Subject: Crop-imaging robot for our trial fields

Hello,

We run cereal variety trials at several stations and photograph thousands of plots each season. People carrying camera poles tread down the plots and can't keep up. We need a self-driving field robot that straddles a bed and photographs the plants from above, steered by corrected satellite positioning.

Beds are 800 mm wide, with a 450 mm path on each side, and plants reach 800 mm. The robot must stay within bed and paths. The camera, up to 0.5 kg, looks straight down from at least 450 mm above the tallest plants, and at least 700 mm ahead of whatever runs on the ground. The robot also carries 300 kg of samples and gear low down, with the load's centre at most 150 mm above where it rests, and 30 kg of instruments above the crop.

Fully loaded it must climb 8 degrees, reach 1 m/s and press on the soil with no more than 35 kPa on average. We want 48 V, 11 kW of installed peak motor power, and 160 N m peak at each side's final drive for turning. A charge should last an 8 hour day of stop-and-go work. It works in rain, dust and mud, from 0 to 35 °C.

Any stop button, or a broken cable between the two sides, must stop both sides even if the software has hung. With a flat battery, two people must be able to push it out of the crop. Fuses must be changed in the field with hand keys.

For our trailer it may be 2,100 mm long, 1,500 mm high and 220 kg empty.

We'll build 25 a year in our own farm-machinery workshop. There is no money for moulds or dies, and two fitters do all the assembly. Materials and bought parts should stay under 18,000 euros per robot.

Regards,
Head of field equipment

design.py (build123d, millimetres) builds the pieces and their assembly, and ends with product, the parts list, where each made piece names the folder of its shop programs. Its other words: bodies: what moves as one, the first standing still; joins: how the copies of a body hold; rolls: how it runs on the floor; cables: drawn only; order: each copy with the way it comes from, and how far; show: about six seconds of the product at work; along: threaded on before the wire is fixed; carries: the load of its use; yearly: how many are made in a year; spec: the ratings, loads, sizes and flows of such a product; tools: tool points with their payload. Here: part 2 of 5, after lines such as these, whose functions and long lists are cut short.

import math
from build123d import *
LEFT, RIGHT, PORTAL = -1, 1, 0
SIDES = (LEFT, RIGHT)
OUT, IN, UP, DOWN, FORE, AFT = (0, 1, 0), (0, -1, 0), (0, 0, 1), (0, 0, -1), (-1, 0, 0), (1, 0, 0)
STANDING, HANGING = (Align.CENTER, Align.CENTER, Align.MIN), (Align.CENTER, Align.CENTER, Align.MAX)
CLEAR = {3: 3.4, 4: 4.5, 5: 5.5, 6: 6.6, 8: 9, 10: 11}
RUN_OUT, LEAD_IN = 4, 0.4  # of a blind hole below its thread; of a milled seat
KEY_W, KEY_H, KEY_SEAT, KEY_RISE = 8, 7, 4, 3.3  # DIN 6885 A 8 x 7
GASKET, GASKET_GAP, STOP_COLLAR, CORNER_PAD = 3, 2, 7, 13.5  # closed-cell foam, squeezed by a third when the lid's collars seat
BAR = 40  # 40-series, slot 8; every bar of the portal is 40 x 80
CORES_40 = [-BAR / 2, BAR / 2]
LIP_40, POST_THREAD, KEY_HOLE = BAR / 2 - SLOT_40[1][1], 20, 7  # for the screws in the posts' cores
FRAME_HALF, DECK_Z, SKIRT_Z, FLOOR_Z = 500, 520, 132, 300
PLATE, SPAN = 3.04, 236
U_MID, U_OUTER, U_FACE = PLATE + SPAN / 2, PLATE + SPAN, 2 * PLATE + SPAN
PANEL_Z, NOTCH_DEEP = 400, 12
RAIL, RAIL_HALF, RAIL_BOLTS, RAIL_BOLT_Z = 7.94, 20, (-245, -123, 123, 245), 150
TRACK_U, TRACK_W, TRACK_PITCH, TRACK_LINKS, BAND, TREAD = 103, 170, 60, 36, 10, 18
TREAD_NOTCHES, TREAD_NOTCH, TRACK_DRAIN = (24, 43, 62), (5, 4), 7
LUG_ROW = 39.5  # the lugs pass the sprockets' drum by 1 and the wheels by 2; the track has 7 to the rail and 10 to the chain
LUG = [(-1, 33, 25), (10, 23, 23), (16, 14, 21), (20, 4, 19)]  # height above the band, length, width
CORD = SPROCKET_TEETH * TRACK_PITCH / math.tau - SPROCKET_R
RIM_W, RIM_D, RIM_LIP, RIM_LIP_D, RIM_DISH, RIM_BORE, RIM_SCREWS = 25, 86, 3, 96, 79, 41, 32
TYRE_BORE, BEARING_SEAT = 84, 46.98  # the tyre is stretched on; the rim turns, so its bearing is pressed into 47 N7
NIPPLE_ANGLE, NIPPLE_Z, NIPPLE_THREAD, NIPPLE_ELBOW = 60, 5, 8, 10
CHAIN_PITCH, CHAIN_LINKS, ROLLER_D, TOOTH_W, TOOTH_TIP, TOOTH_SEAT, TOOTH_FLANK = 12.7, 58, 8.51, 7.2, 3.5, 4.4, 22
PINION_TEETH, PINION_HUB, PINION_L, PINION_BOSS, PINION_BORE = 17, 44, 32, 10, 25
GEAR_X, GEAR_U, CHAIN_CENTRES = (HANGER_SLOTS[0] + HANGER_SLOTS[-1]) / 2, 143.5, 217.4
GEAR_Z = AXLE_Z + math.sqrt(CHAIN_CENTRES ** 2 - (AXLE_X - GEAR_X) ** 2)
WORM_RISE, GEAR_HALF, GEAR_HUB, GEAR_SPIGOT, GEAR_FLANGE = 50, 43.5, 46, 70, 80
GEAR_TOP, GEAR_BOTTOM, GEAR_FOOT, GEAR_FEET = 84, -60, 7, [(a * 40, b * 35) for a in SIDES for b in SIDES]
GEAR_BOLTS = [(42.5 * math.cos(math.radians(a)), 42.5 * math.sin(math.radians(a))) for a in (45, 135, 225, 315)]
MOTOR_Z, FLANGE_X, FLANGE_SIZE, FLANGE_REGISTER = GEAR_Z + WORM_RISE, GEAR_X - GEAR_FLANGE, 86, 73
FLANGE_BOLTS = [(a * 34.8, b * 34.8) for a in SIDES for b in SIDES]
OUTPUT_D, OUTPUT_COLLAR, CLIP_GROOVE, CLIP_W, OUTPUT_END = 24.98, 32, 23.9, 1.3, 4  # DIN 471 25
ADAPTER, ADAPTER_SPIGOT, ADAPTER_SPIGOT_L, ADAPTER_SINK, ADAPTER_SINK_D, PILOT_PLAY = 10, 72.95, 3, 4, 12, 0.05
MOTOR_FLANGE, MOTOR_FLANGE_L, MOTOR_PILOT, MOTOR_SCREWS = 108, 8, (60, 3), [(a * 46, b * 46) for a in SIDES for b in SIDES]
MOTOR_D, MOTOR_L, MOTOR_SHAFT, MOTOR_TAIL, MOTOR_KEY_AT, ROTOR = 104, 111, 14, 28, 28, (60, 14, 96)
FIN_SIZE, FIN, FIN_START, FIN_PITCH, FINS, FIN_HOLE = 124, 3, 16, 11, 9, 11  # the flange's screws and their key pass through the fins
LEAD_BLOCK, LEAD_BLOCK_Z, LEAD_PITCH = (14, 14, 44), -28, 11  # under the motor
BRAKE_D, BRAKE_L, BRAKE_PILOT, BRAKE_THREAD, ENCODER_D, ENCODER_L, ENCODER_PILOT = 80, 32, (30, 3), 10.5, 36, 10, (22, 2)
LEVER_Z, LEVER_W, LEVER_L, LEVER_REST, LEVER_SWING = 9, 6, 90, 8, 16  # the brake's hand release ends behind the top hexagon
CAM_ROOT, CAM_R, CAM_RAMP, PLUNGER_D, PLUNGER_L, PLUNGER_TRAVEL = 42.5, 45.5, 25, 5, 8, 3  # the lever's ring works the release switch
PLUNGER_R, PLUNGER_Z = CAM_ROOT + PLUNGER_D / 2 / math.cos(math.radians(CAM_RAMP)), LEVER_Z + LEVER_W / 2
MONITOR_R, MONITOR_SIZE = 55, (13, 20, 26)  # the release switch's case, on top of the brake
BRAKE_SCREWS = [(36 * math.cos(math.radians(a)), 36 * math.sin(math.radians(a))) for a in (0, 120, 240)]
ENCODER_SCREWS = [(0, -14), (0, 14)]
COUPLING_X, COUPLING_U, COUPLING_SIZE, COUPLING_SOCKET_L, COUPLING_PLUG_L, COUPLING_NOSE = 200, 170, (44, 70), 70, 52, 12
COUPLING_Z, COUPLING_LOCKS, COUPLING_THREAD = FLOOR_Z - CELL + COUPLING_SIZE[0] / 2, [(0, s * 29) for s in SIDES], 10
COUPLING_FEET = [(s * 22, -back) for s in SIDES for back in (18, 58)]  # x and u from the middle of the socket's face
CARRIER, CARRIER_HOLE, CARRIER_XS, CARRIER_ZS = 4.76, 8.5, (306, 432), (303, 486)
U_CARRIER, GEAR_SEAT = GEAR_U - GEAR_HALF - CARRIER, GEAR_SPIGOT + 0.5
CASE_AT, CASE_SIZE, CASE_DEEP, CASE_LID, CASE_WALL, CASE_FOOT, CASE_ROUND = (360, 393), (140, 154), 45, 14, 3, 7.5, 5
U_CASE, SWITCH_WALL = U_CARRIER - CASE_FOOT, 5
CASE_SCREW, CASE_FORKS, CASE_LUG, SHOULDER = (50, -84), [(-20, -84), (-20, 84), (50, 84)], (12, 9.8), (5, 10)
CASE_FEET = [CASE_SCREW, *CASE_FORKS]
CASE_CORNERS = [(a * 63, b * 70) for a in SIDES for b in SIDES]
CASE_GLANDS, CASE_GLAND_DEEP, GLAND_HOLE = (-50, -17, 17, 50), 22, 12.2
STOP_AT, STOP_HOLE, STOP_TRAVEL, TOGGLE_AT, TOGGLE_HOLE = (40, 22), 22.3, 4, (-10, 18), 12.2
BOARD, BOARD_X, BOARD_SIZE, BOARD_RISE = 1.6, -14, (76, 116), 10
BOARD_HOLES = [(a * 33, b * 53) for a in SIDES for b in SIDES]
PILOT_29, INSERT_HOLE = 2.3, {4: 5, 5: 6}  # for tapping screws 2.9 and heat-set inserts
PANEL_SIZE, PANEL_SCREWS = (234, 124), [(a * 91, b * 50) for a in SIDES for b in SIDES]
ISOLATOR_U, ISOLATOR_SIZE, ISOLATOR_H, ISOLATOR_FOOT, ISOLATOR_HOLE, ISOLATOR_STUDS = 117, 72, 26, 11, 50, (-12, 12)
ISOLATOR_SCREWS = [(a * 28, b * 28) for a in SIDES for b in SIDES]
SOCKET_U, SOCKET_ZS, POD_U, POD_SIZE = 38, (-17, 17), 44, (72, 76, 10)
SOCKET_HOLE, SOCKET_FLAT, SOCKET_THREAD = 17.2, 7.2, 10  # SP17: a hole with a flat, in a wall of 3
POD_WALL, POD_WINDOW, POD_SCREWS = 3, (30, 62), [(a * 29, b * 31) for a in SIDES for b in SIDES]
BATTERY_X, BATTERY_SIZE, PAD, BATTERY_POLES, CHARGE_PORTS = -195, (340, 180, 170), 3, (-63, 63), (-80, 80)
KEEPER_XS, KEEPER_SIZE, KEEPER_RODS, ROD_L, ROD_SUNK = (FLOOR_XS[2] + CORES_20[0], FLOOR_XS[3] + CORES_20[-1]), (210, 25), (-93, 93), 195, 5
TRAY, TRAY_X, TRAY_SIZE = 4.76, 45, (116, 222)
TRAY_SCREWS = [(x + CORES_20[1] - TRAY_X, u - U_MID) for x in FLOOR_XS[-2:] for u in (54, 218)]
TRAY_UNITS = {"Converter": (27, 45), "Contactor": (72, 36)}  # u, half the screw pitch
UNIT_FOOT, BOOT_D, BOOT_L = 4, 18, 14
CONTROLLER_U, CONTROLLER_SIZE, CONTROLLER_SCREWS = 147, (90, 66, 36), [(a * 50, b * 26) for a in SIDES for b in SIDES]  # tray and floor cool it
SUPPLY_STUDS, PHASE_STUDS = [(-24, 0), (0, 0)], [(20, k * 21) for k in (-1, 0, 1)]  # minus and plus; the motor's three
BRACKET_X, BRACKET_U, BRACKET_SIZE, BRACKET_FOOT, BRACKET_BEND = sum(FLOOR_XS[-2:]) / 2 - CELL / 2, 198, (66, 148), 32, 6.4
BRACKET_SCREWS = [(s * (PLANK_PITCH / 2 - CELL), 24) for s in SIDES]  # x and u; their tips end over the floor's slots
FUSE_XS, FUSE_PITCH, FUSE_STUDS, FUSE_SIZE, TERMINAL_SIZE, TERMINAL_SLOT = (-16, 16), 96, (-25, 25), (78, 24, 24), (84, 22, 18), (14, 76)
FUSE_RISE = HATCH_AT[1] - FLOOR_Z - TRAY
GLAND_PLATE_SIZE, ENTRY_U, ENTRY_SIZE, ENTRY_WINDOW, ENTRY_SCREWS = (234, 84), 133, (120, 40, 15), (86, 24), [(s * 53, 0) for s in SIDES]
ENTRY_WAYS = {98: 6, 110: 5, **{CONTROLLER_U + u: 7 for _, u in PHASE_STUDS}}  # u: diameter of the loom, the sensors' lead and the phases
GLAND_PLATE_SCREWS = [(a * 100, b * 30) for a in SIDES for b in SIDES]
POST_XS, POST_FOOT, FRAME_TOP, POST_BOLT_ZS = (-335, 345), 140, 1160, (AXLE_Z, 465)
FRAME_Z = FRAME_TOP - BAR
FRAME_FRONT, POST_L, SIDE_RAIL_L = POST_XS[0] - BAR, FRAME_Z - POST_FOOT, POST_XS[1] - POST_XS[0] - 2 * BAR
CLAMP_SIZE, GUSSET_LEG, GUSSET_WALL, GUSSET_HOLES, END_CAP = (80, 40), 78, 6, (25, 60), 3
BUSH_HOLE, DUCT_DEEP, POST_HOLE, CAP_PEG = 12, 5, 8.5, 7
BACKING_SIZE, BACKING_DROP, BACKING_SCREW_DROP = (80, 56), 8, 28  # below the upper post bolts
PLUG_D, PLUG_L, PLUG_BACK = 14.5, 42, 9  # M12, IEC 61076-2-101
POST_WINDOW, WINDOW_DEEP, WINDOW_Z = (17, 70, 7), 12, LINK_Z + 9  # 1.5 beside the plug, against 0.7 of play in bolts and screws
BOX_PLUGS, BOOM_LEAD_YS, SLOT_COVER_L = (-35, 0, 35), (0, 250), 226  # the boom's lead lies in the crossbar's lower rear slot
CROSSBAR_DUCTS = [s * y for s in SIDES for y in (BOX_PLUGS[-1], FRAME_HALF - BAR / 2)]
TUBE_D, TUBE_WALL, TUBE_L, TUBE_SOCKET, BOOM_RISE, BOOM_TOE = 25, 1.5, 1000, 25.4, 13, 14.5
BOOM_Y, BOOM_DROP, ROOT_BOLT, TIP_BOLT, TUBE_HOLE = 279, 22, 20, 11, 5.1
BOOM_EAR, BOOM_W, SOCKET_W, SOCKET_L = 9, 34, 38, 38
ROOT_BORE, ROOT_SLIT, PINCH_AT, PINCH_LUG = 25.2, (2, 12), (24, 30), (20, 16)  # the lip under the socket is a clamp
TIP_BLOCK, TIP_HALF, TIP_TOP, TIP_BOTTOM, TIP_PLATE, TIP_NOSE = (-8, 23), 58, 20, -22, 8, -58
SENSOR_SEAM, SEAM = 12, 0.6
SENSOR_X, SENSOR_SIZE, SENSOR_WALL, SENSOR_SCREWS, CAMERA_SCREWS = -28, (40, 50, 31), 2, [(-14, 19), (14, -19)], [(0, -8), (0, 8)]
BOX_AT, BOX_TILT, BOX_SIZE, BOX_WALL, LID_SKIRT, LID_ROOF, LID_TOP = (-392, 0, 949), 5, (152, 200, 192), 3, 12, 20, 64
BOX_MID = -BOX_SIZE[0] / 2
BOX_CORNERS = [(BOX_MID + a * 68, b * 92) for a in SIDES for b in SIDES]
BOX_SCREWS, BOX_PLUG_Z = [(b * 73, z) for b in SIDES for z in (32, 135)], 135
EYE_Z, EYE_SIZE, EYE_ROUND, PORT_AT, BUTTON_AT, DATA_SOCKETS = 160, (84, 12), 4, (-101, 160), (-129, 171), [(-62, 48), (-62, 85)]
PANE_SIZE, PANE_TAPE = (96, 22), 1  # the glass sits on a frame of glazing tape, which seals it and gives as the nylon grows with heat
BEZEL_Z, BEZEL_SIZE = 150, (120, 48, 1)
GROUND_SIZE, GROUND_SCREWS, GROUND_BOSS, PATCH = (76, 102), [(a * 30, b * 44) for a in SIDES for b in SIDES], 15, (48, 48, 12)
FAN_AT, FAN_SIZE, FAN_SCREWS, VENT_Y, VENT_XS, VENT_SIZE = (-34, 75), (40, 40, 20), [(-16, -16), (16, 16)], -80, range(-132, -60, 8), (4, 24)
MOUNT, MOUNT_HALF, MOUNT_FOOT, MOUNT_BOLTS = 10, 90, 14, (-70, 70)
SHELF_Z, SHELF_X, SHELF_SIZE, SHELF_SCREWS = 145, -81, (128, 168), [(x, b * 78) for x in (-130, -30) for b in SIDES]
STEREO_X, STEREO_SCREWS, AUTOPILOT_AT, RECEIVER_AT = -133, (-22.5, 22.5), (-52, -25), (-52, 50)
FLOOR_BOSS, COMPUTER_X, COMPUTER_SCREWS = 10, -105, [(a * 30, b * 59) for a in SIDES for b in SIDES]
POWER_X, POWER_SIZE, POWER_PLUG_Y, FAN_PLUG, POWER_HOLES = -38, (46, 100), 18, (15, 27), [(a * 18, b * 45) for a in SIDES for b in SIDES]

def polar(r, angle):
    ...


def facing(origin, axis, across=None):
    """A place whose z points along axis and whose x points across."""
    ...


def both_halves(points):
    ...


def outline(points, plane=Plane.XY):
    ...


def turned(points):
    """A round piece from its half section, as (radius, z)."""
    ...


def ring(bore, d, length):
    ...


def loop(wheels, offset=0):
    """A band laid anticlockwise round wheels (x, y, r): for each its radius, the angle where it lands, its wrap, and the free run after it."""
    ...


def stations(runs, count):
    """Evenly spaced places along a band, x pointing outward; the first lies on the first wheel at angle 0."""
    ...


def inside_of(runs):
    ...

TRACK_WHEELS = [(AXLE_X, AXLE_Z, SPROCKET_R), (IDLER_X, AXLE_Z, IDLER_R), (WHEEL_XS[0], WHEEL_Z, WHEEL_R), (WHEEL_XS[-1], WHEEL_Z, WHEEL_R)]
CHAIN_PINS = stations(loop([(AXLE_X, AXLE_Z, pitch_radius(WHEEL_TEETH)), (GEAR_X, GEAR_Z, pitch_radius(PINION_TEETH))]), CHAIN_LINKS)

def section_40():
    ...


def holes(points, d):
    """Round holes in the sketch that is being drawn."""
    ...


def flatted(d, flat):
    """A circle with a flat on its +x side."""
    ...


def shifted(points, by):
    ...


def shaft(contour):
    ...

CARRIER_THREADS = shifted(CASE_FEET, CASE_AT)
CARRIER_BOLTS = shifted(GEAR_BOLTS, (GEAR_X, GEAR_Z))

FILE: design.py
def make_carrier_plate():
    """x and y are the unit's x and z. Bolted to the gearbox's side, it carries the control box."""
    (front, rear), (low, high) = CARRIER_XS, CARRIER_ZS
    with BuildPart() as part:
        with BuildSketch():
            with Locations(((front + rear) / 2, (low + high) / 2)):
                RectangleRounded(rear - front, high - low, 5)
            holes([(GEAR_X, GEAR_Z)], GEAR_SEAT)
            holes(CARRIER_BOLTS, CARRIER_HOLE)
            holes(CARRIER_THREADS, 4)
        extrude(amount=CARRIER)
    return part.part


def mirrored(piece, plane):
    with BuildPart() as part:
        add(piece)
        mirror(about=plane, mode=Mode.REPLACE)
    return part.part


def flange_outline():
    with BuildSketch() as sketch:
        RectangleRounded(MOTOR_FLANGE, MOTOR_FLANGE, 8)
    return sketch.sketch


def make_motor_adapter():
    """The motor's flange lies on z = 0, over the screws that hold the adapter to the gearbox; the spigot enters the gearbox's register."""
    flange = flange_outline()
    with BuildPart() as part:
        extrude(flange, ADAPTER)
        Cylinder(ADAPTER_SPIGOT / 2, ADAPTER + ADAPTER_SPIGOT_L, align=STANDING)
        Hole(MOTOR_PILOT[0] / 2)
        mouth = part.faces().sort_by(Axis.Z)[0].inner_wires().edges()
        chamfer(part.edges().group_by(Axis.Z)[-1] + mouth, LEAD_IN)
        with Locations(*(facing((x, y, 0), DOWN) for x, y in FLANGE_BOLTS)):
            CounterBoreHole(CLEAR[6] / 2, ADAPTER_SINK_D / 2, ADAPTER_SINK)
        with Locations(*MOTOR_SCREWS):
            Hole(6 / 2)
    return part.part


# ---------------------------------------------------------------- control box, front panel and battery bay

def case_wall(y, z):
    return facing((CASE_SIZE[0] / 2, y, z), AFT)


CASE_GLAND_PLACES = [facing((-CASE_SIZE[0] / 2, y, CASE_GLAND_DEEP), FORE) for y in CASE_GLANDS]


def rim_outline(size, wall, corners, hole, corner=3):
    """The top of a box's wall, with a pad round each screw."""
    with BuildSketch() as sketch:
        RectangleRounded(*size, corner)
        Rectangle(size[0] - 2 * wall, size[1] - 2 * wall, mode=Mode.SUBTRACT)
        with Locations(*corners):
            RectangleRounded(CORNER_PAD, CORNER_PAD, corner)
        if hole:
            holes(corners, hole)
    return sketch.sketch


def make_right_control_box():
    walls = rim_outline(CASE_SIZE, CASE_WALL, CASE_CORNERS, 0, CASE_ROUND)
    with BuildPart() as part:
        extrude(walls, CASE_DEEP)
        with BuildSketch():
            RectangleRounded(*CASE_SIZE, CASE_ROUND)
        extrude(amount=CASE_WALL)
        with Locations((CASE_SIZE[0] / 2 - 1, 0)):
            Box(SWITCH_WALL - 1, CASE_SIZE[1] - 4 * CASE_WALL, CASE_DEEP, align=(Align.MAX, Align.CENTER, Align.MIN))
        with BuildSketch(Plane.XY.offset(-CASE_FOOT)):
            with Locations(*((x, y - math.copysign(CASE_LUG[0] / 2, y)) for x, y in CASE_FEET)):
                SlotCenterToCenter(CASE_LUG[0], CASE_LUG[0], rotation=90)
            holes([CASE_SCREW], CLEAR[4])
            with Locations(*shifted(CASE_FORKS, (-CASE_LUG[0] / 2, 0))):
                SlotCenterToCenter(CASE_LUG[0], SHOULDER[0] + 0.4, mode=Mode.SUBTRACT)
        extrude(amount=CASE_LUG[1])
        with Locations(*((BOARD_X + x, y, BOARD_RISE) for x, y in BOARD_HOLES)):
            Cylinder(3.5, BOARD_RISE, align=HANGING)
            Hole(PILOT_29 / 2, 8.7)
        with Locations(*((x, y, CASE_DEEP) for x, y in CASE_CORNERS)):
            Hole(INSERT_HOLE[4] / 2, 9)
        with Locations(*CASE_GLAND_PLACES):
            Hole(GLAND_HOLE / 2, CASE_WALL)
        for at, d in ((STOP_AT, STOP_HOLE), (TOGGLE_AT, TOGGLE_HOLE)):
            with Locations(case_wall(*at)):
                Hole(d / 2, SWITCH_WALL)
    return part.part


def make_left_control_box():
    return mirrored(make_right_control_box(), Plane.XZ)


def make_control_lid():
    walls = rim_outline(CASE_SIZE, CASE_WALL, CASE_CORNERS, 0, CASE_ROUND)
    with BuildPart() as part:
        extrude(walls, CASE_LID)
        with BuildSketch(Plane.XY.offset(CASE_LID)):
            RectangleRounded(*CASE_SIZE, CASE_ROUND)
        extrude(amount=-CASE_WALL)
        chamfer(part.edges().group_by(Axis.Z)[-1], 1)
        with Locations(*CASE_CORNERS):
            Cylinder(STOP_COLLAR / 2, GASKET_GAP, align=HANGING)
        with Locations(*((x, y, CASE_LID) for x, y in CASE_CORNERS)):
            CounterBoreHole(CLEAR[4] / 2, 4, 5)
    return part.part


def gasket(size, wall, corners, corner=3):
    strip = rim_outline(size, wall, corners, STOP_COLLAR + 0.2, corner)
    with BuildPart() as part:
        extrude(strip, GASKET)
    return part.part


def make_control_gasket():
    return gasket(CASE_SIZE, CASE_WALL, CASE_CORNERS, CASE_ROUND)


def bare_board(size, screws):
    with BuildPart() as part:
        with BuildSketch():
            RectangleRounded(*size, 2)
            holes(screws, 3.2)
        extrude(amount=BOARD)
    return part.part


def make_control_board():
    return bare_board(BOARD_SIZE, BOARD_HOLES)


def make_switch_panel():
    """x runs outward from the middle of the unit."""
    with BuildPart() as part:
        with BuildSketch():
            RectangleRounded(*PANEL_SIZE, 3)
            holes(PANEL_SCREWS, CLEAR[5])
            holes([(ISOLATOR_U - U_MID, 0)], ISOLATOR_HOLE)
            with Locations((SOCKET_U - U_MID, 0)):
                RectangleRounded(*POD_WINDOW, 6, mode=Mode.SUBTRACT)
            holes(shifted(POD_SCREWS, (POD_U - U_MID, 0)), CLEAR[3])
            holes(shifted(ISOLATOR_SCREWS, (ISOLATOR_U - U_MID, 0)), CLEAR[4])
        extrude(amount=PLATE)
    return part.part


def make_socket_pod():
    """A shell that holds the sockets' nuts; it is screwed on from behind the panel."""
    length, width, high = POD_SIZE
    cutout = flatted(SOCKET_HOLE, SOCKET_FLAT)
    with BuildPart() as part:
        with BuildSketch():
            RectangleRounded(length, width, 4)
        extrude(amount=high)
        chamfer(part.edges().group_by(Axis.Z)[-1], 2)
        with BuildSketch():
            Rectangle(length - 2 * POD_WALL, width - 2 * POD_WALL)
            with Locations(*POD_SCREWS):
                RectangleRounded(10, 10, 2, mode=Mode.SUBTRACT)
        extrude(amount=high - POD_WALL, mode=Mode.SUBTRACT)
        with Locations(*(facing((x, y, 0), DOWN) for x, y in POD_SCREWS)):
            Hole(PILOT_29 / 2, 8)
        with BuildSketch():
            with Locations(*((SOCKET_U - POD_U, z) for z in SOCKET_ZS)):
                add(cutout)
        extrude(amount=high, mode=Mode.SUBTRACT)
    return part.part


def make_battery_pad():
    with BuildPart() as part:
        with BuildSketch():
            RectangleRounded(BATTERY_SIZE[0] - 10, BATTERY_SIZE[1] - 10, 10)
        extrude(amount=PAD)
    return part.part


def make_battery_keeper():
    """Lies across the battery, between its ribs, on two tie rods that also stop the battery sideways."""
    with BuildPart() as part:
        with BuildSketch():
            RectangleRounded(*KEEPER_SIZE, 4)
            holes([(x, 0) for x in KEEPER_RODS], CLEAR[6])
        extrude(amount=RAIL)
    return part.part


FOOT_SCREWS = [*((s * half, u) for u, half in TRAY_UNITS.values() for s in SIDES), *shifted(CONTROLLER_SCREWS, (0, CONTROLLER_U))]
TRAY_THREADS = shifted(FOOT_SCREWS, (0, -U_MID)) + shifted(BRACKET_SCREWS, (BRACKET_X - TRAY_X, BRACKET_U - U_MID))


def make_tray():
    with BuildPart() as part:
        with BuildSketch():
            RectangleRounded(*TRAY_SIZE, 5)
            holes(TRAY_SCREWS, CLEAR[5])
            holes(TRAY_THREADS, 4)
        extrude(amount=TRAY)
    return part.part


FUSE_THREADS = [(x, FUSE_RISE + s * FUSE_PITCH / 2) for x in FUSE_XS for s in SIDES]


def bracket_upright(foot):
    """The bracket's upright, with y up from the tray, drawn down to y = foot."""
    width, high = BRACKET_SIZE
    with BuildSketch() as sketch:
        with Locations((0, (foot + high) / 2)):
            Rectangle(width, high - foot)
        fillet(sketch.vertices().group_by(Axis.Y)[-1], 5)
        with Locations(*((x, FUSE_RISE) for x in FUSE_XS)):
            RectangleRounded(*TERMINAL_SLOT, 3, mode=Mode.SUBTRACT)
        holes(FUSE_THREADS, 4)
    return sketch.sketch


def make_fuse_bracket():
    """The fuses lie on z = TRAY, and the foot points that way too."""
    width, knee = BRACKET_SIZE[0], TRAY + BRACKET_BEND
    upright = bracket_upright(knee)
    with BuildPart() as part:
        extrude(upright, TRAY)
        revolve(part.faces().sort_by(Axis.Y)[0], Axis((0, knee, knee), FORE), 90)
        with Locations((0, 0, knee)):
            Box(width, TRAY, BRACKET_FOOT - BRACKET_BEND, align=(Align.CENTER, Align.MIN, Align.MIN))
        with Locations(*(facing((x, TRAY, TRAY + u), OUT) for x, u in BRACKET_SCREWS)):
            Hole(CLEAR[4] / 2, TRAY)
    return part.part


GLAND_THREADS = shifted(ENTRY_SCREWS, (ENTRY_U - U_MID, 0))


def make_gland_plate():
    """x runs outward. Lugs and plugs pass its window, and a split frame then closes round their leads."""
    with BuildPart() as part:
        with BuildSketch():
            RectangleRounded(*GLAND_PLATE_SIZE, 3)
            holes(GLAND_PLATE_SCREWS, CLEAR[5])
            with Locations((ENTRY_U - U_MID, 0)):
                RectangleRounded(*ENTRY_WINDOW, 4, mode=Mode.SUBTRACT)
            holes(GLAND_THREADS, 5)
        extrude(amount=TRAY)
    return part.part


# ---------------------------------------------------------------- portal

POST_HOLES = [(c, z - POST_FOOT) for z in POST_BOLT_ZS for c in CORES_40]


def make_post():
    section = section_40()
    with BuildPart() as part:
        extrude(section, POST_L)
        with Locations(*(facing((x, BAR / 2, z), OUT) for x, z in POST_HOLES)):
            Hole(POST_HOLE / 2, BAR)
        with Locations(*((c, 0, POST_L) for c in CORES_40)):
            Hole(8 / 2, POST_THREAD)
    return part.part


def make_front_post():
    """The unit's link plug stands in a window through both walls of the hollow."""
    plain = make_post()
    with BuildPart() as part:
        add(plain)
        with BuildSketch(Plane((0, 0, WINDOW_Z - POST_FOOT), AFT, OUT)):
            RectangleRounded(*POST_WINDOW)
        extrude(amount=BAR / 2, both=True, mode=Mode.SUBTRACT)
    return part.part


CORE_SCREWS = [(c, s * (FRAME_HALF - BAR / 2)) for s in SIDES for c in CORES_40]


def make_crossbar():
    """Its +y face looks down; the cables pass through it into the hollow. A key reaches the posts' core screws from the top slots."""
    section = section_40()
    with BuildPart() as part:
        extrude(section, FRAME_HALF, both=True)
        with Locations(*(facing((0, BAR / 2, z), OUT) for z in CROSSBAR_DUCTS)):
            Hole(BUSH_HOLE / 2, DUCT_DEEP)
        with Locations(*(facing((x, -BAR / 2, z), IN) for x, z in CORE_SCREWS)):
            Hole(KEY_HOLE / 2, BAR)
    return part.part


def make_side_rail():
    section = section_40()
    with BuildPart() as part:
        extrude(section, SIDE_RAIL_L / 2, both=True)
    return part.part


def make_clamp_plate():
    with BuildPart() as part:
        with BuildSketch():
            RectangleRounded(*CLAMP_SIZE, 4)
            holes([(c, 0) for c in CORES_40], CLEAR[8])
        extrude(amount=PLATE)
    return part.part


BACKING_THREADS = {8: [(c, 0) for c in CORES_40], 5: [(c, -BACKING_SCREW_DROP) for c in CORES_40]}


def make_backing_plate():
    """The nut for a post's upper bolts; two screws keep it on the inner plate while they are out"""
    with BuildPart() as part:
        with BuildSketch():
            with Locations((0, -BACKING_DROP)):
                RectangleRounded(*BACKING_SIZE, 4)
            for d, points in BACKING_THREADS.items():
                holes(points, d)
        extrude(amount=RAIL)
    return part.part


# ---------------------------------------------------------------- boom

def tube_way(side):
    level, up = polar(1, BOOM_RISE)
    ahead, inward = polar(level, BOOM_TOE)
    return Vector(-ahead, -side * inward, up)


def tube_place(side, origin):
    """z runs up the tube, and x points level and outward, along the cross bolts."""
    outward, ahead = polar(1, BOOM_TOE)
    return facing(origin, tuple(tube_way(side)), (-ahead, side * outward, 0))


def tube_root(side):
    return Vector(FRAME_FRONT, side * BOOM_Y, FRAME_Z - BOOM_DROP)


TUBE_END = tube_root(RIGHT) + tube_way(RIGHT) * TUBE_L
TIP = Pos(TUBE_END.X, 0, TUBE_END.Z)
TUBE_HOLES = (ROOT_BOLT, TUBE_L - TIP_BOLT)


def make_boom_tube():
    blank = ring(TUBE_D - 2 * TUBE_WALL, TUBE_D, TUBE_L)
    with BuildPart() as part:
        add(blank)
        with Locations(*(facing((TUBE_D / 2, 0, z), AFT) for z in TUBE_HOLES)):
            Hole(TUBE_HOLE / 2, TUBE_D)
    return part.part


def make_right_boom_bracket():
    """Drawn from the crossbar's lower front edge: an ear on the front slot, a foot on the rear slot below, and a slit socket that clamps the tube."""
    tube, ear, heel = tube_place(RIGHT, (0, 0, -BOOM_DROP)), BAR - 4, 1.5 * BAR + 12
    web = outline([(-BOOM_EAR, ear), (-BOOM_EAR, -38), (0, -38), (BAR + 10, -BOOM_EAR), (heel, -BOOM_EAR), (heel, 0), (0, 0), (0, ear)], Plane.XZ)
    ribs = [outline([(-BOOM_EAR, ear), (-30, -4), (-BOOM_EAR, -8)], Plane.XZ.offset(s * (BOOM_W / 2 - 2.5))) for s in SIDES]
    with BuildPart() as part:
        extrude(web, BOOM_W / 2, both=True)
        for rib in ribs:
            extrude(rib, 2.5, both=True)
        with BuildSketch(Plane(tube).offset(-6)):
            RectangleRounded(SOCKET_W, 36, 11)
        extrude(amount=SOCKET_L + 6)
        with BuildSketch(Plane(tube * facing((0, PINCH_AT[0] - PINCH_LUG[1] / 4, PINCH_AT[1]), AFT))):
            RectangleRounded(PINCH_LUG[1], PINCH_LUG[1] + 6, 4)
        extrude(amount=PINCH_LUG[0] / 2, both=True)
        with Locations(tube * Pos(0, 0, ROOT_SLIT[1])):
            Box(ROOT_SLIT[0], SOCKET_W, SOCKET_L, align=(Align.CENTER, Align.MIN, Align.MIN), mode=Mode.SUBTRACT)
        with Locations(tube * facing((PINCH_LUG[0] / 2, *PINCH_AT), AFT)):
            Hole(CLEAR[5] / 2, PINCH_LUG[0])
        with Locations(tube):
            Cylinder(ROOT_BORE / 2, SOCKET_L + 10, align=STANDING, mode=Mode.SUBTRACT)
            Hole(5, 45)  # cable duct
        with Locations(tube * Pos(0, 0, SOCKET_L - 1)):
            Cone(ROOT_BORE / 2, ROOT_BORE / 2 + 1, 1, align=STANDING, mode=Mode.SUBTRACT)
        with Locations(tube * facing((SOCKET_W / 2, 0, ROOT_BOLT), AFT)):
            Hole(CLEAR[5] / 2, SOCKET_W)
        with Locations(facing((0, 0, BAR / 2), AFT), Pos(1.5 * BAR, 0, 0)):
            Hole(CLEAR[8] / 2, BOOM_EAR)
    return part.part


def make_left_boom_bracket():
    return mirrored(make_right_boom_bracket(), Plane.XZ)


TIP_SEAT = 20  # from a tube's axis to the face under its screw


def make_boom_tip():
    """Drawn from the point between the tubes' ends."""
    with BuildPart() as part:
        with BuildSketch(Plane.XY.offset(TIP_TOP)):
            with Locations(((TIP_NOSE + TIP_BLOCK[1]) / 2, 0)):
                RectangleRounded(TIP_BLOCK[1] - TIP_NOSE, 2 * TIP_HALF, 4)
        extrude(amount=-TIP_PLATE)
        with BuildSketch(Plane.XY.offset(TIP_TOP)):
            with Locations((sum(TIP_BLOCK) / 2, 0)):
                RectangleRounded(TIP_BLOCK[1] - TIP_BLOCK[0], 2 * TIP_HALF, 4)
        extrude(amount=TIP_BOTTOM - TIP_TOP)
        for side in SIDES:
            tube = tube_place(side, (0, side * TUBE_END.Y, 0))
            with Locations(tube):
                Cylinder(TUBE_SOCKET / 2, SOCKET_L, align=HANGING, mode=Mode.SUBTRACT)  # blind: the tube stops on its floor
            with Locations(tube * facing((TIP_SEAT, 0, -TIP_BOLT), AFT)):
                Cylinder(5.5, 8, align=STANDING, mode=Mode.SUBTRACT)
                Hole(5.2 / 2, TIP_SEAT)
                Hole(3.9 / 2, 47)
        with Locations(facing((TIP_BLOCK[0], TUBE_END.Y, 4), FORE)):
            Hole(4, 14)  # cable duct
        with Locations(*shifted(SENSOR_SCREWS + CAMERA_SCREWS, (SENSOR_X, 0))):
            with Locations((0, 0, TIP_TOP)):
                CounterBoreHole(CLEAR[3] / 2, 3.2, 3, TIP_PLATE)
    return part.part


def make_sensor_housing():
    """A hood for the sealed camera. It hangs from z = 0; the lens looks down through a hole in the floor, where water runs out too."""
    length, width, high = SENSOR_SIZE
    with BuildPart() as part:
        with BuildSketch():
            RectangleRounded(length, width, 3)
        extrude(amount=-high)
        Box(length - 2 * SENSOR_WALL, width - 2 * SENSOR_WALL, high - SENSOR_WALL, align=HANGING, mode=Mode.SUBTRACT)
        with Locations(*SENSOR_SCREWS):
            Box(9, 9, high, align=HANGING)
            Hole(PILOT_29 / 2, 10)
        Hole(8, high)
        with BuildSketch(Plane((0, width / 2, 0), UP, OUT)):
            SlotCenterToCenter(16, 5)  # for the camera's lead
        extrude(amount=-SENSOR_WALL, mode=Mode.SUBTRACT)
        with BuildSketch(Plane.XY.offset(-SENSOR_SEAM)):
            Rectangle(length + 2, width + 2)
            RectangleRounded(length - 2 * SEAM, width - 2 * SEAM, 3 - SEAM, mode=Mode.SUBTRACT)
        extrude(amount=-SEAM, mode=Mode.SUBTRACT)
    return part.part


# ---------------------------------------------------------------- equipment box

BOX = Location(BOX_AT, (0, -BOX_TILT, 0))
LID_CORNERS = shifted(BOX_CORNERS, (-BOX_MID, 0))
BOX_PLUG_PLACES = [facing((0, y, BOX_PLUG_Z), AFT) for y in BOX_PLUGS]


def box_side(side, x, z):
    return facing((x, side * BOX_SIZE[1] / 2, z), (0, side, 0))


def make_equipment_box():
    deep, wide, high = BOX_SIZE
    top, cutout = rim_outline((deep, wide), BOX_WALL, LID_CORNERS, 0).moved(Pos(BOX_MID, 0, high)), flatted(SOCKET_HOLE, SOCKET_FLAT)
    with BuildPart() as part:
        with BuildSketch():
            with Locations((BOX_MID, 0)):
                RectangleRounded(deep, wide, 3)
        extrude(amount=high)
        with Locations((BOX_MID, 0, BOX_WALL)):
            Box(deep - 2 * BOX_WALL, wide - 2 * BOX_WALL, high, align=STANDING, mode=Mode.SUBTRACT)
        extrude(top, -11)
        with Locations(*((x, y, high) for x, y in BOX_CORNERS)):
            Hole(INSERT_HOLE[4] / 2, 9)
        with Locations(*(facing((0, y, z), AFT) for y, z in BOX_SCREWS)):
            Cylinder(7, 12, align=HANGING)
            Hole(INSERT_HOLE[5] / 2, 10)
        with Locations(*BOX_PLUG_PLACES):
            Hole(GLAND_HOLE / 2, BOX_WALL)
        for x, y in SHELF_SCREWS:
            with Locations((x, math.copysign(wide / 2 - 14, y), SHELF_Z)):
                Box(12, 26, 14, align=HANGING)
            with Locations((x, y, SHELF_Z)):
                Hole(PILOT_29 / 2, 11)
        with Locations(*((x, y, FLOOR_BOSS) for x, y in shifted(COMPUTER_SCREWS, (COMPUTER_X, 0)) + shifted(POWER_HOLES, (POWER_X, 0)))):
            Cylinder(3.5, FLOOR_BOSS, align=HANGING)
            Hole(PILOT_29 / 2, 8.7)
        with BuildSketch(Plane((-deep, 0, BEZEL_Z), OUT, AFT)):
            RectangleRounded(*BEZEL_SIZE[:2], 3)
        extrude(amount=-BEZEL_SIZE[2])
        with BuildSketch(Plane((-deep, 0, EYE_Z), OUT, AFT)):
            RectangleRounded(*EYE_SIZE, EYE_ROUND)
        extrude(amount=BOX_WALL, both=True, mode=Mode.SUBTRACT)
        for at, d in ((PORT_AT, STOP_HOLE), (BUTTON_AT, TOGGLE_HOLE)):
            with Locations(box_side(LEFT, *at)):
                Hole(d / 2, BOX_WALL)
        with BuildSketch(*(Plane(box_side(RIGHT, *at)) for at in DATA_SOCKETS)):
            add(cutout)
        extrude(amount=-BOX_WALL, mode=Mode.SUBTRACT)
        with BuildSketch():
            with Locations(FAN_AT):
                Circle(FAN_SIZE[0] / 2 - 2)
                with GridLocations(8, 0, 4, 1):
                    Rectangle(2, FAN_SIZE[1], mode=Mode.SUBTRACT)
                with Locations(*FAN_SCREWS):
                    Circle(CLEAR[3] / 2)
            with Locations(*((x, VENT_Y) for x in VENT_XS)):
                RectangleRounded(*VENT_SIZE, 1.5)
        extrude(amount=BOX_WALL, mode=Mode.SUBTRACT)
    return part.part


GROUND_Z = LID_SKIRT + LID_ROOF - BOX_WALL - PATCH[2]


def make_equipment_lid():
    """A hipped roof. Four screws on sealing washers hold the satellite antenna's ground plane under its flat top."""
    deep, wide, _ = BOX_SIZE
    walls = rim_outline((deep, wide), BOX_WALL, LID_CORNERS, 0)
    with BuildPart() as part:
        for inset, mode in ((0, Mode.ADD), (BOX_WALL, Mode.SUBTRACT)):
            with BuildSketch(Plane.XY.offset(LID_SKIRT - inset)) as eaves:
                RectangleRounded(deep - 2 * inset, wide - 2 * inset, 3)
            with BuildSketch(Plane.XY.offset(LID_SKIRT + LID_ROOF - inset)):
                RectangleRounded(LID_TOP, LID_TOP, 3)
            loft(ruled=True, mode=mode)
            extrude(eaves.sketch, inset - LID_SKIRT, mode=mode)
        extrude(walls, LID_SKIRT)
        with Locations(*LID_CORNERS):
            Cylinder(STOP_COLLAR / 2, GASKET_GAP, align=HANGING)
        with Locations(*((x, y, LID_SKIRT + 6) for x, y in LID_CORNERS)):
            CounterBoreHole(CLEAR[4] / 2, 4, LID_SKIRT - 3)
        with Locations(*((x, y, GROUND_Z) for x, y in GROUND_SCREWS)):
            Cylinder(4, GROUND_BOSS, align=STANDING)
            Hole(CLEAR[3] / 2)
    return part.part


def make_ground_plane():
    with BuildPart() as part:
        with BuildSketch():
            RectangleRounded(*GROUND_SIZE, 5)
            holes(GROUND_SCREWS, 3)
            holes([(0, 0)], 10)
        extrude(amount=PLATE)
    return part.part


def make_equipment_gasket():
    return gasket(BOX_SIZE[:2], BOX_WALL, LID_CORNERS)


def make_window_tape():
    """Closed-cell foam with acrylic adhesive on both faces; the nylon is primed for it."""
    with BuildPart() as part:
        with BuildSketch():
            Rectangle(*PANE_SIZE)
            RectangleRounded(*EYE_SIZE, EYE_ROUND, mode=Mode.SUBTRACT)
        extrude(amount=PANE_TAPE)
    return part.part


MOUNT_FACES = [BOX.inverse() * facing((FRAME_FRONT, y, FRAME_Z + BAR / 2), FORE, OUT) for y in MOUNT_BOLTS]


def make_box_mount():
    """Drawn in the box's own axes: a plate with a wedge on top that lies against the crossbar."""
    on_bar = lambda z: tuple((BOX.inverse() * Pos(FRAME_FRONT, 0, z)).position)[::2]
    low, high = on_bar(FRAME_Z + 2), on_bar(FRAME_TOP - 3)
    side = outline([(0, MOUNT_FOOT), (MOUNT, MOUNT_FOOT), (MOUNT, low[1] - 12), low, high, (0, high[1])], Plane.XZ)
    with BuildPart() as part:
        extrude(side, MOUNT_HALF, both=True)
        fillet(part.edges().filter_by(Axis.X).group_by(Axis.Z)[0], 10)
        with BuildSketch(Plane.YZ.offset(MOUNT)):
            Polygon((-48, 38), (48, 38), (0, 100), align=None)
            for s in SIDES:
                Polygon(*[(s * 60, 42), (s * 60, 112), (s * 6, 112)][::s], align=None)
        extrude(amount=-4, mode=Mode.SUBTRACT)
        for d, points in ((CLEAR[5], BOX_SCREWS), (20, [(y, BOX_PLUG_Z) for y in BOX_PLUGS])):
            with Locations(*(facing((MOUNT, y, z), AFT) for y, z in points)):
                Hole(d / 2, MOUNT)
        with Locations(*(face * Pos(0, 0, BOOM_EAR + 30) for face in MOUNT_FACES)):
            CounterBoreHole(CLEAR[8] / 2, 9, 30)
    return part.part


def make_shelf():
    with BuildPart() as part:
        with BuildSketch():
            with Locations((SHELF_X, 0)):
                RectangleRounded(*SHELF_SIZE, 4)
            with Locations((-98, 0)):
                RectangleRounded(34, 140, 8, mode=Mode.SUBTRACT)
            holes([*SHELF_SCREWS, *((STEREO_X, y) for y in STEREO_SCREWS)], CLEAR[3])
        extrude(amount=PLATE)
    return part.part


def make_power_board():
    return bare_board(POWER_SIZE, POWER_HOLES)

# ---------------------------------------------------------------- bought: running gear and drive

def make_track():
    """Rubber track 170 x 60 x 36: staggered, notched chevron treads outside, two rows of drive lugs inside, drain holes along the middle."""
    inside, band, envelope = (inside_of(loop(TRACK_WHEELS, d)) for d in (0, BAND, BAND + TREAD))
    runs = loop(TRACK_WHEELS, CORD)
    halves = stations(runs, 2 * TRACK_LINKS)
    with BuildPart() as lug:
        for high, *size in LUG:
            with BuildSketch(Plane.YZ.offset(-CORD - high)):
                Rectangle(*size)
        loft(ruled=True)
    with BuildPart() as treads:
        for side, places in zip(SIDES, (halves[::2], halves[1::2])):
            with BuildPart(mode=Mode.PRIVATE) as tread:
                for x, half, edge in ((1, 13, TRACK_W / 2 - 0.5), (BAND + TREAD, 7, TRACK_W / 2 - 5)):
                    with BuildSketch(Plane.YZ.offset(x)):
                        Polygon(*[(-10 - half, side * 4), (half - 10, side * 4), (10 + half, side * edge), (10 - half, side * edge)][::side], align=None)
                loft()
                with Locations(*((BAND + TREAD - CORD, 0, side * z) for z in TREAD_NOTCHES)):
                    Box(2 * TREAD_NOTCH[1], TRACK_PITCH, TREAD_NOTCH[0], mode=Mode.SUBTRACT)
            with Locations(*places):
                add(tread.part)
        extrude(envelope, TRACK_W, both=True, mode=Mode.INTERSECT)
    with BuildPart() as part:
        extrude(band - inside, TRACK_W / 2, both=True)
        with Locations(*(place * facing((BAND, 0, 0), AFT) for place in halves[::2])):
            Hole(TRACK_DRAIN / 2, 2 * BAND)
        add(treads.part)
        with Locations(*(place * Pos(0, 0, s * LUG_ROW) for place in halves[::2] for s in SIDES)):
            add(lug.part)
    return part.part


def tyre(r):
    bead, lip = RIM_W - RIM_LIP, RIM_LIP_D / 2 + 0.5
    half = [(TYRE_BORE / 2, bead), (lip, bead), (lip + 1, RIM_W), (r - 4, RIM_W), (r - 1, RIM_W - 2), (r, RIM_W - 6)]
    return turned([*half, *((a, -z) for a, z in reversed(half))])


def make_chain():
    pins = [p.position for p in CHAIN_PINS]
    links = list(zip(pins, pins[1:] + pins[:1]))
    with BuildPart() as part:
        for d, half in ((ROLLER_D, 4), (4.45, 8.5)):
            with Locations(*pins):
                Cylinder(d / 2, 2 * half)
        for first, z, high in ((0, 4.65, 11.6), (1, 6.45, 10.4)):
            with BuildSketch(*(Plane((a + b) / 2 + Vector(0, 0, s * z), b - a, UP) for a, b in links[first::2] for s in SIDES)):
                SlotCenterToCenter(CHAIN_PITCH, high)
            extrude(amount=0.8, both=True)
    return part.part


def make_gearbox():
    """The output lies along y; the worm lies along x above it, with its flange at -x."""
    worm = facing((0, 0, WORM_RISE), AFT)
    feet = (GEAR_BOTTOM + GEAR_FOOT / 2, GEAR_TOP - GEAR_FOOT / 2)
    stay = [(21, -40), (32, -36), (GEAR_HALF - 1, -36), (26, -18), (26, 30), (21, 30), (21, -8), (13, -20), (13, -27)]
    ribs = [outline(points, Plane.YZ.offset(55)) for points in (stay, [(-y, z) for y, z in reversed(stay)], both_halves([(20, 24), (28, 30), (32, 60), (32, GEAR_TOP)]))]
    with BuildPart() as part:
        with Locations(facing((0, 0, 0), OUT)):
            Cylinder(51, 2 * GEAR_HALF)
            Cylinder(GEAR_SPIGOT / 2, 2 * GEAR_HUB - 1)
        with Locations((0, 0, 12)):
            Box(112, 52, 132)
        with Locations(*((a * 57.5, b * 31.5, z) for a in SIDES for b in SIDES for z in (-48, 72))):
            Box(5, 22, 24)
        with Locations(*((0, s * 31.5, z) for z in feet for s in SIDES)):
            Box(120, 22, GEAR_FOOT)
        with Locations((0, 0, feet[1])):
            Box(120, 60, GEAR_FOOT)
        with Locations(*((x, y, z + GEAR_FOOT / 2) for x, y in GEAR_FEET for z in feet)):
            Hole(8.5 / 2, GEAR_FOOT)
        with Locations(*((56, y, -25) for y in (-16, -8, 0, 8, 16))):
            Box(6, 3, 54)
        for rib in ribs:
            extrude(rib, 5, dir=AFT)
        with Locations(*((s * 57.5, b * 38, z) for s in SIDES for b in SIDES for z in (-42, 66))):
            Box(5, 12, 8, mode=Mode.SUBTRACT)
        with Locations(worm * Pos(0, 0, 60)):
            Cylinder(26.5, 130, align=HANGING)
            Cylinder(29, 10, align=HANGING)
            Hole(23.5, 4)
            Cylinder(21, 4, align=HANGING)
        with BuildSketch(Plane.YZ.offset(54)):
            with Locations((0, 12)):
                RegularPolygon(11 / 2, 6, major_radius=False)
        extrude(amount=9)
        with BuildSketch(Plane(worm).offset(-GEAR_FLANGE)):
            RectangleRounded(FLANGE_SIZE, FLANGE_SIZE, 8)
            holes(FLANGE_BOLTS, 6)
        extrude(amount=12)
        with Locations(worm * Pos(0, 0, -GEAR_FLANGE)):
            Cylinder(FLANGE_REGISTER / 2, 4, align=STANDING, mode=Mode.SUBTRACT)
            Cylinder(12.55, 130, align=STANDING, mode=Mode.SUBTRACT)
        with Locations(worm):
            Cylinder(17, 64, mode=Mode.SUBTRACT)
        with Locations(facing((0, 0, 0), OUT)):
            Cylinder(42, 30.2, mode=Mode.SUBTRACT)
            Cylinder(20.05, 2 * GEAR_HUB, mode=Mode.SUBTRACT)
        with Locations(*(facing((x, s * GEAR_HALF, z), (0, s, 0)) for x, z in GEAR_BOLTS for s in SIDES)):
            Hole(8 / 2, 13)
    return part.part


def make_worm():
    """Along z from the gearbox's input flange; its thread isn't drawn"""
    blank = turned([(MOTOR_SHAFT / 2, 5), (12.5, 5), (12.5, 48.1), (15, 48.1), (15, 52), (12, 52), (12, 108), (15, 108), (15, 111.9), (12.5, 111.9), (12.5, 128),
                    (0, 128), (0, 36), (MOTOR_SHAFT / 2, 36)])
    with BuildPart() as part:
        add(blank)
        Box(MOTOR_SHAFT / 2 + 2.3, 5, 36, align=(Align.MIN, Align.CENTER, Align.MIN), mode=Mode.SUBTRACT)
    return part.part


def make_worm_wheel():
    with BuildPart() as part:
        Cylinder(37.5, 30)
        Cylinder(20, 2 * GEAR_HUB)
        Cylinder(PINION_BORE / 2, 2 * GEAR_HUB, mode=Mode.SUBTRACT)
        Box(PINION_BORE / 2 + KEY_RISE, KEY_W, 2 * GEAR_HUB, align=(Align.MIN, Align.CENTER, Align.CENTER), mode=Mode.SUBTRACT)
    return part.part


def make_motor_stator():
    """Closed and finned: its flange at z = 0, its body toward -z, its leads at -x, and the brake's seat in its rear shield."""
    bore, (pilot, pilot_l), (drum, start, end), seat = MOTOR_SHAFT / 2 + 0.05, MOTOR_PILOT, ROTOR, BRAKE_PILOT[1] + 0.5 - MOTOR_L
    flange, body = flange_outline(), turned([
        (bore, pilot_l), ((pilot - PILOT_PLAY) / 2, pilot_l), ((pilot - PILOT_PLAY) / 2, 0), (MOTOR_D / 2, 0), (MOTOR_D / 2, -MOTOR_L), (BRAKE_PILOT[0] / 2, -MOTOR_L),
        (BRAKE_PILOT[0] / 2, seat), (bore, seat), (bore, -end - 0.1), (drum / 2 + 0.5, -end - 0.1), (drum / 2 + 0.5, 0.1 - start), (bore, 0.1 - start)])
    with BuildPart() as part:
        add(body)
        with BuildSketch():
            add(flange)
            Circle(MOTOR_D / 2 - 1, mode=Mode.SUBTRACT)
            holes(MOTOR_SCREWS, CLEAR[6])
        extrude(amount=-MOTOR_FLANGE_L)
        with BuildSketch(*(Plane.XY.offset(-FIN_START - k * FIN_PITCH) for k in range(FINS))):
            RectangleRounded(FIN_SIZE, FIN_SIZE, 20)
            Circle(MOTOR_D / 2 - 1, mode=Mode.SUBTRACT)
            holes(MOTOR_SCREWS, FIN_HOLE)
        extrude(amount=-FIN)
        with Locations((1 - MOTOR_D / 2, 0, LEAD_BLOCK_Z)):
            Box(*LEAD_BLOCK, align=(Align.MAX, Align.CENTER, Align.CENTER))
        with Locations(*(facing((x, y, -MOTOR_L), DOWN) for x, y in BRAKE_SCREWS)):
            Hole(4 / 2, BRAKE_THREAD)
    return part.part


def make_motor_rotor():
    r, (drum, start, end), tail = MOTOR_SHAFT / 2, ROTOR, -MOTOR_L - MOTOR_TAIL
    blank = shaft([(r, 40), (r, -start), (drum / 2, -start), (drum / 2, -end), (r, -end), (r, 4 - MOTOR_L), (5, 4 - MOTOR_L), (5, tail)])
    with BuildPart() as part:
        add(blank)
        with BuildSketch(Plane((r - 3, 0, MOTOR_KEY_AT), UP, AFT)):
            SlotOverall(20, 5)
        extrude(amount=5, mode=Mode.SUBTRACT)
        with Locations((5, 0, tail)):
            Box(2, 10, MOTOR_TAIL, align=STANDING, mode=Mode.SUBTRACT)
    return part.part


def make_brake():
    """Spring-applied: coil, armature and flange round the friction disc. It stands on z = 0, with a spigot below, a seat for the encoder above and the release switch at +x."""
    r, (pilot, pilot_l), (seat, seat_l), low, high = BRAKE_D / 2, BRAKE_PILOT, ENCODER_PILOT, LEVER_Z - 0.1, LEVER_Z + LEVER_W + 0.1
    beads = [(r, low - 1.5), (r + 2, low - 1.5), (r + 2, low), (r, low), (r, high), (r + 2, high), (r + 2, high + 1.5), (r, high + 1.5)]
    blank = turned([(11, -pilot_l), ((pilot - PILOT_PLAY) / 2, -pilot_l), ((pilot - PILOT_PLAY) / 2, 0), (r, 0), *beads, (r, BRAKE_L), (seat / 2, BRAKE_L),
                    (seat / 2, BRAKE_L - seat_l), (7, BRAKE_L - seat_l), (7, 16), (11, 16), (11, 9.1), (31, 9.1), (31, 2.9), (11, 2.9)])
    with BuildPart() as part:
        add(blank)
        with Locations((MONITOR_R, 0, BRAKE_L - 1)):
            Box(*MONITOR_SIZE, align=HANGING)
            Box(MONITOR_R - r + 2, MONITOR_SIZE[1], BRAKE_L - high - 3, align=(Align.MAX, Align.CENTER, Align.MAX))
        with Locations(facing((PLUNGER_R, 0, PLUNGER_Z), AFT)):
            Cylinder(PLUNGER_D / 2 + 0.05, PLUNGER_L, align=STANDING, mode=Mode.SUBTRACT)
            with Locations((0, 0, PLUNGER_L + PLUNGER_TRAVEL)):
                Cylinder(PLUNGER_D / 2 + 1.1, PLUNGER_TRAVEL + 2, align=HANGING, mode=Mode.SUBTRACT)
        with Locations(*BRAKE_SCREWS):
            Hole(CLEAR[4] / 2)
        with Locations(*((x, y, BRAKE_L) for x, y in ENCODER_SCREWS)):
            Hole(3 / 2, 8)
    return part.part


def make_brake_lever():
    """Lifted, its ring first pushes the switch's plunger out of a notch, of which there is one for either unit. Then its ramps draw the armature off the disc,
    and it stays in a detent; the ramps aren't drawn"""
    rise, half = polar(10, 90 - CAM_RAMP)
    notch = outline([(CAM_ROOT, 0), (CAM_ROOT + rise, -half), (CAM_ROOT + rise, half)])
    with BuildPart() as part:
        with BuildSketch():
            Circle(CAM_R)
            with Locations((LEVER_L / 2, 0)):
                SlotOverall(LEVER_L, 10)
            Circle(BRAKE_D / 2 + 0.1, mode=Mode.SUBTRACT)
            with Locations(*(Rot(0, 0, s * (90 - LEVER_REST)) for s in SIDES)):
                add(notch, mode=Mode.SUBTRACT)
        extrude(amount=LEVER_W)
    return part.part


def make_switch_plunger():
    """Drawn from the centre of its tip. Its spring and the two contacts, which it forces open within 1 mm, aren't drawn"""
    with BuildPart() as part:
        Sphere(PLUNGER_D / 2)
        Cylinder(PLUNGER_D / 2, PLUNGER_L, align=STANDING)
        with Locations((0, 0, PLUNGER_L)):
            Cylinder(PLUNGER_D / 2 + 1, 2, align=HANGING)
    return part.part


def make_brake_disc():
    blank = turned([(0, 1), (10, 1), (10, 3), (30, 3), (30, 9), (10, 9), (10, 14), (0, 14)])
    with BuildPart() as part:
        add(blank)
        with BuildSketch():
            Circle(5)
            with Locations((5, 0)):
                Rectangle(2, 10, mode=Mode.SUBTRACT)
        extrude(amount=14, mode=Mode.SUBTRACT)
    return part.part


def make_encoder():
    with BuildPart() as part:
        Cylinder(ENCODER_D / 2, ENCODER_L, align=STANDING)
        Cylinder((ENCODER_PILOT[0] - PILOT_PLAY) / 2, ENCODER_PILOT[1] - 0.2, align=HANGING)
        Cylinder(7, 2 * ENCODER_PILOT[1], align=HANGING, mode=Mode.SUBTRACT)
        with Locations(*ENCODER_SCREWS):
            Hole(CLEAR[3] / 2)
    return part.part


def make_encoder_magnet():
    """In a cap that centres it on the shaft's end, which lies at z = 0."""
    return turned([(0, 0), (5.02, 0), (5.02, -5), (6.3, -5), (6.3, 3), (0, 3)])


def parallel_key(length, width, height):
    with BuildPart() as part:
        with BuildSketch():
            SlotOverall(length, width)
        extrude(amount=height)
    return part.part


def make_circlip():
    with BuildPart() as part:
        with BuildSketch():
            with Locations((-0.7, 0)):
                Circle(CLIP_GROOVE / 2 + 2.3)
            with Locations((CLIP_GROOVE / 2 + 2, 0)):
                RectangleRounded(4.6, 11, 2)
            Circle(CLIP_GROOVE / 2, mode=Mode.SUBTRACT)
            Rectangle(CLIP_GROOVE, 2, align=(Align.MIN, Align.CENTER), mode=Mode.SUBTRACT)
        extrude(amount=1.2)
    return part.part


def bearing_rings(bore, d, width, split):
    return ring(bore, split, width), ring(split + 0.6, d, width)


NIPPLE_HEAD = facing((0, 0, NIPPLE_ELBOW), FORE)


def make_grease_nipple():
    """An elbow, set to point away from the track."""
    head = turned([(0, 0), (2.4, 0), (2.4, 9), (3.3, 10.5), (3.3, 12), (2, 14), (0, 14)])
    with BuildPart() as part:
        Cylinder(6 / 2, 5.5, align=HANGING)
        Box(9, 9, NIPPLE_ELBOW + 4, align=STANDING)
        with Locations(NIPPLE_HEAD):
            add(head)
    return part.part


def make_nipple_cap():
    return turned([(2.7, 7), (4.5, 7), (4.5, 14), (3, 15.5), (0, 15.5), (0, 14), (3.3, 14), (3.3, 10.5), (2.7, 9.5)])


# ---------------------------------------------------------------- bought: electrics

def boot(length):
    """A stud under its insulating boot. Boots and covers come with their units, and are drawn in one with them"""
    return turned([(0, 0), (BOOT_D / 2, 0), (BOOT_D / 2, length - 3), (BOOT_D / 2 - 3, length), (0, length)])


def make_battery():
    """Sealed case: two poles at its rear end, a charging port on either side of its front end, and ribs on top between which the keepers lie."""
    (length, width, high), pole = BATTERY_SIZE, boot(BOOT_L)
    with BuildPart() as part:
        Box(*BATTERY_SIZE, align=STANDING)
        fillet(part.edges().filter_by(Axis.X), 5)
        with Locations(*((x - BATTERY_X + s * (KEEPER_SIZE[1] / 2 + 3.5), 0, high) for x in KEEPER_XS for s in SIDES)):
            Box(6, width - 20, 3, align=STANDING)
        with Locations(*(facing((length / 2, y, PANEL_Z - FLOOR_Z - PAD), AFT) for y in BATTERY_POLES)):
            Cylinder(12, 4, align=STANDING)
            add(pole)
        with Locations(*(facing((-length / 2, y, PANEL_Z + SOCKET_ZS[1] - FLOOR_Z - PAD), FORE) for y in CHARGE_PORTS)):
            Cylinder(7, 6, align=STANDING)
    return part.part


def footed(size, half_pitch):
    """A cased unit on a foot with two screw holes."""
    with BuildPart() as part:
        Box(2 * half_pitch + 10, min(size[1], 24), UNIT_FOOT, align=STANDING)
        Box(*size, align=STANDING)
        with Locations(*((s * half_pitch, 0) for s in SIDES)):
            Hole(CLEAR[4] / 2)
    return part.part


def with_boots(case, high, studs):
    stud = boot(BOOT_L)
    with BuildPart() as part:
        add(case)
        with Locations(*((x, y, high) for x, y in studs)):
            add(stud)
    return part.part


def make_contactor():
    return with_boots(footed((54, 50, 86), TRAY_UNITS["Contactor"][1]), 86, [(0, -12), (0, 12)])


def make_fuse_holder():
    return with_boots(footed(FUSE_SIZE, FUSE_PITCH / 2), FUSE_SIZE[2], [(x, 0) for x in FUSE_STUDS])


def make_converter():
    return footed((76, 30, 60), TRAY_UNITS["Converter"][1])


def make_terminal_block():
    """The blade fuses plug into its top, under a snap-on cover; its terminals stand through the bracket."""
    case, (width, length) = footed(TERMINAL_SIZE, FUSE_PITCH / 2), TERMINAL_SLOT
    with BuildPart() as part:
        add(case)
        with BuildSketch():
            RectangleRounded(length - 2, width - 2, 3)
        extrude(amount=-TRAY)
    return part.part


def make_controller():
    length, width, high = CONTROLLER_SIZE
    with BuildPart() as case:
        Box(length + 22, width, UNIT_FOOT, align=STANDING)
        Box(*CONTROLLER_SIZE, align=STANDING)
        with Locations(*CONTROLLER_SCREWS):
            Hole(CLEAR[4] / 2)
    return with_boots(case.part, high, SUPPLY_STUDS + PHASE_STUDS)


def make_cable_entry():
    """Its two halves and their slit grommets are drawn in one"""
    length, width, high = ENTRY_SIZE
    with BuildPart() as part:
        with BuildSketch():
            RectangleRounded(length, width, 4)
            holes(ENTRY_SCREWS, CLEAR[5])
            for u, d in ENTRY_WAYS.items():
                holes([(u - ENTRY_U, 0)], d)
        extrude(amount=high)
    return part.part


def keyed_face(length, width, corner, play=0):
    """A connector's face, shorter on its +y side, so that it enters one way only."""
    with BuildSketch() as sketch:
        Trapezoid(length + 2 * play, width + 2 * play, 80)
        fillet(sketch.vertices(), corner)
    return sketch.sketch


COUPLING_FACE = (46, 30, 4)


def make_drive_socket():
    """Its face lies at z = 0, and its foot at -x."""
    high, wide = COUPLING_SIZE
    mouth = keyed_face(*COUPLING_FACE, 0.2).rotate(Axis.Z, -90)
    with BuildPart() as part:
        with BuildSketch():
            RectangleRounded(high, wide, 4)
        extrude(amount=-COUPLING_SOCKET_L)
        extrude(mouth, -COUPLING_NOSE - 0.5, mode=Mode.SUBTRACT)
        with Locations(*COUPLING_LOCKS):
            Hole(4 / 2, COUPLING_THREAD)
        with Locations(*(facing((-high / 2, y, z), FORE) for y, z in COUPLING_FEET)):
            Hole(5 / 2, COUPLING_THREAD)
    return part.part


def make_drive_plug():
    high, wide = COUPLING_SIZE
    nose = keyed_face(*COUPLING_FACE).rotate(Axis.Z, -90)
    with BuildPart() as part:
        extrude(nose, -COUPLING_NOSE)
        chamfer(part.edges().group_by(Axis.Z)[0], 1)
        with BuildSketch():
            RectangleRounded(high - 2, wide, 4)
            holes(COUPLING_LOCKS, CLEAR[4])
        extrude(amount=COUPLING_PLUG_L)
    return part.part


def make_isolator():
    stud = boot(20)
    with BuildPart() as part:
        with BuildSketch():
            RectangleRounded(ISOLATOR_SIZE, ISOLATOR_SIZE, 7)
        extrude(amount=ISOLATOR_H)
        with Locations((0, 0, ISOLATOR_H)):
            Cone(27, 24, 14, align=STANDING)
            with Locations(*ISOLATOR_SCREWS):
                CounterBoreHole(CLEAR[4] / 2, 4.2, ISOLATOR_H - ISOLATOR_FOOT)
        Cylinder(ISOLATOR_HOLE / 2 - 1, 16, align=HANGING)
        with Locations(*(facing((x, 0, -16), DOWN) for x in ISOLATOR_STUDS)):
            add(stud)
        with Locations((0, 0, ISOLATOR_H + 14)):
            Hole(8.05, 16)
    return part.part


def make_isolator_knob():
    blank = turned([(0, -15), (8, -15), (8, 0.1), (25, 0.1), (25, 8), (21, 14), (13, 18), (12.5, 32), (11, 33), (0, 33)])
    grip = outline(both_halves([(24, 8), (19, 24), (12, 30)]), Plane.XZ)
    with BuildPart() as part:
        add(blank)
        extrude(grip, 5, both=True)
    return part.part


def make_stop_switch():
    """IEC 60947-5-1 operator for a 22.3 mm hole, with two closed contacts."""
    return turned([(0, -40), (10, -40), (10, -14), (11, -14), (11, 0), (14.5, 0), (14.5, 12), (8.05, 12), (8.05, -6), (0, -6)])


def make_stop_mushroom():
    neck = 12 + STOP_TRAVEL
    return turned([(0, -2), (8, -2), (8, neck), (14, neck), (20, neck + 5), (20, neck + 11), (17, neck + 14), (9, neck + 16), (0, neck + 16.5)])


def make_toggle():
    with BuildPart() as part:
        with Locations((0, 0, -SWITCH_WALL)):
            Box(16, 28, 20, align=HANGING)
            Cylinder(6, 11, align=STANDING)
        with Locations(Location((0, 0, 5), (0, -9, 0))):
            Cone(2, 3, 19, align=STANDING)
    return part.part


def round_socket():
    """SP17 panel socket with its cap on; the flat keeps it from turning."""
    shank = flatted(17, SOCKET_FLAT - 0.1)
    head = turned([(0, 0), (11.5, 0), (11.5, 3), (9.5, 3), (9.5, 5), (11, 5), (11, 15), (9.5, 17), (2, 17), (2, 20), (0, 20)])
    with BuildPart() as part:
        add(head)
        extrude(shank, -SOCKET_THREAD)
        Cylinder(6, SOCKET_THREAD + 6, align=HANGING)
    return part.part


def m12_socket():
    return turned([(0, -PLUG_BACK), (6, -PLUG_BACK), (6, 0), (9, 0), (9, 2.5), (6, 2.5), (6, 13), (0, 13)])


def m12_plug():
    """Drawn from the panel of its socket."""
    r = PLUG_D / 2
    return turned([(6, 4.5), (r, 4.5), (r, 16), (r - 1, 16), (r - 1, 17), (r, 17), (r, PLUG_L - 2), (r - 2, PLUG_L), (0, PLUG_L), (0, 13), (6, 13)])
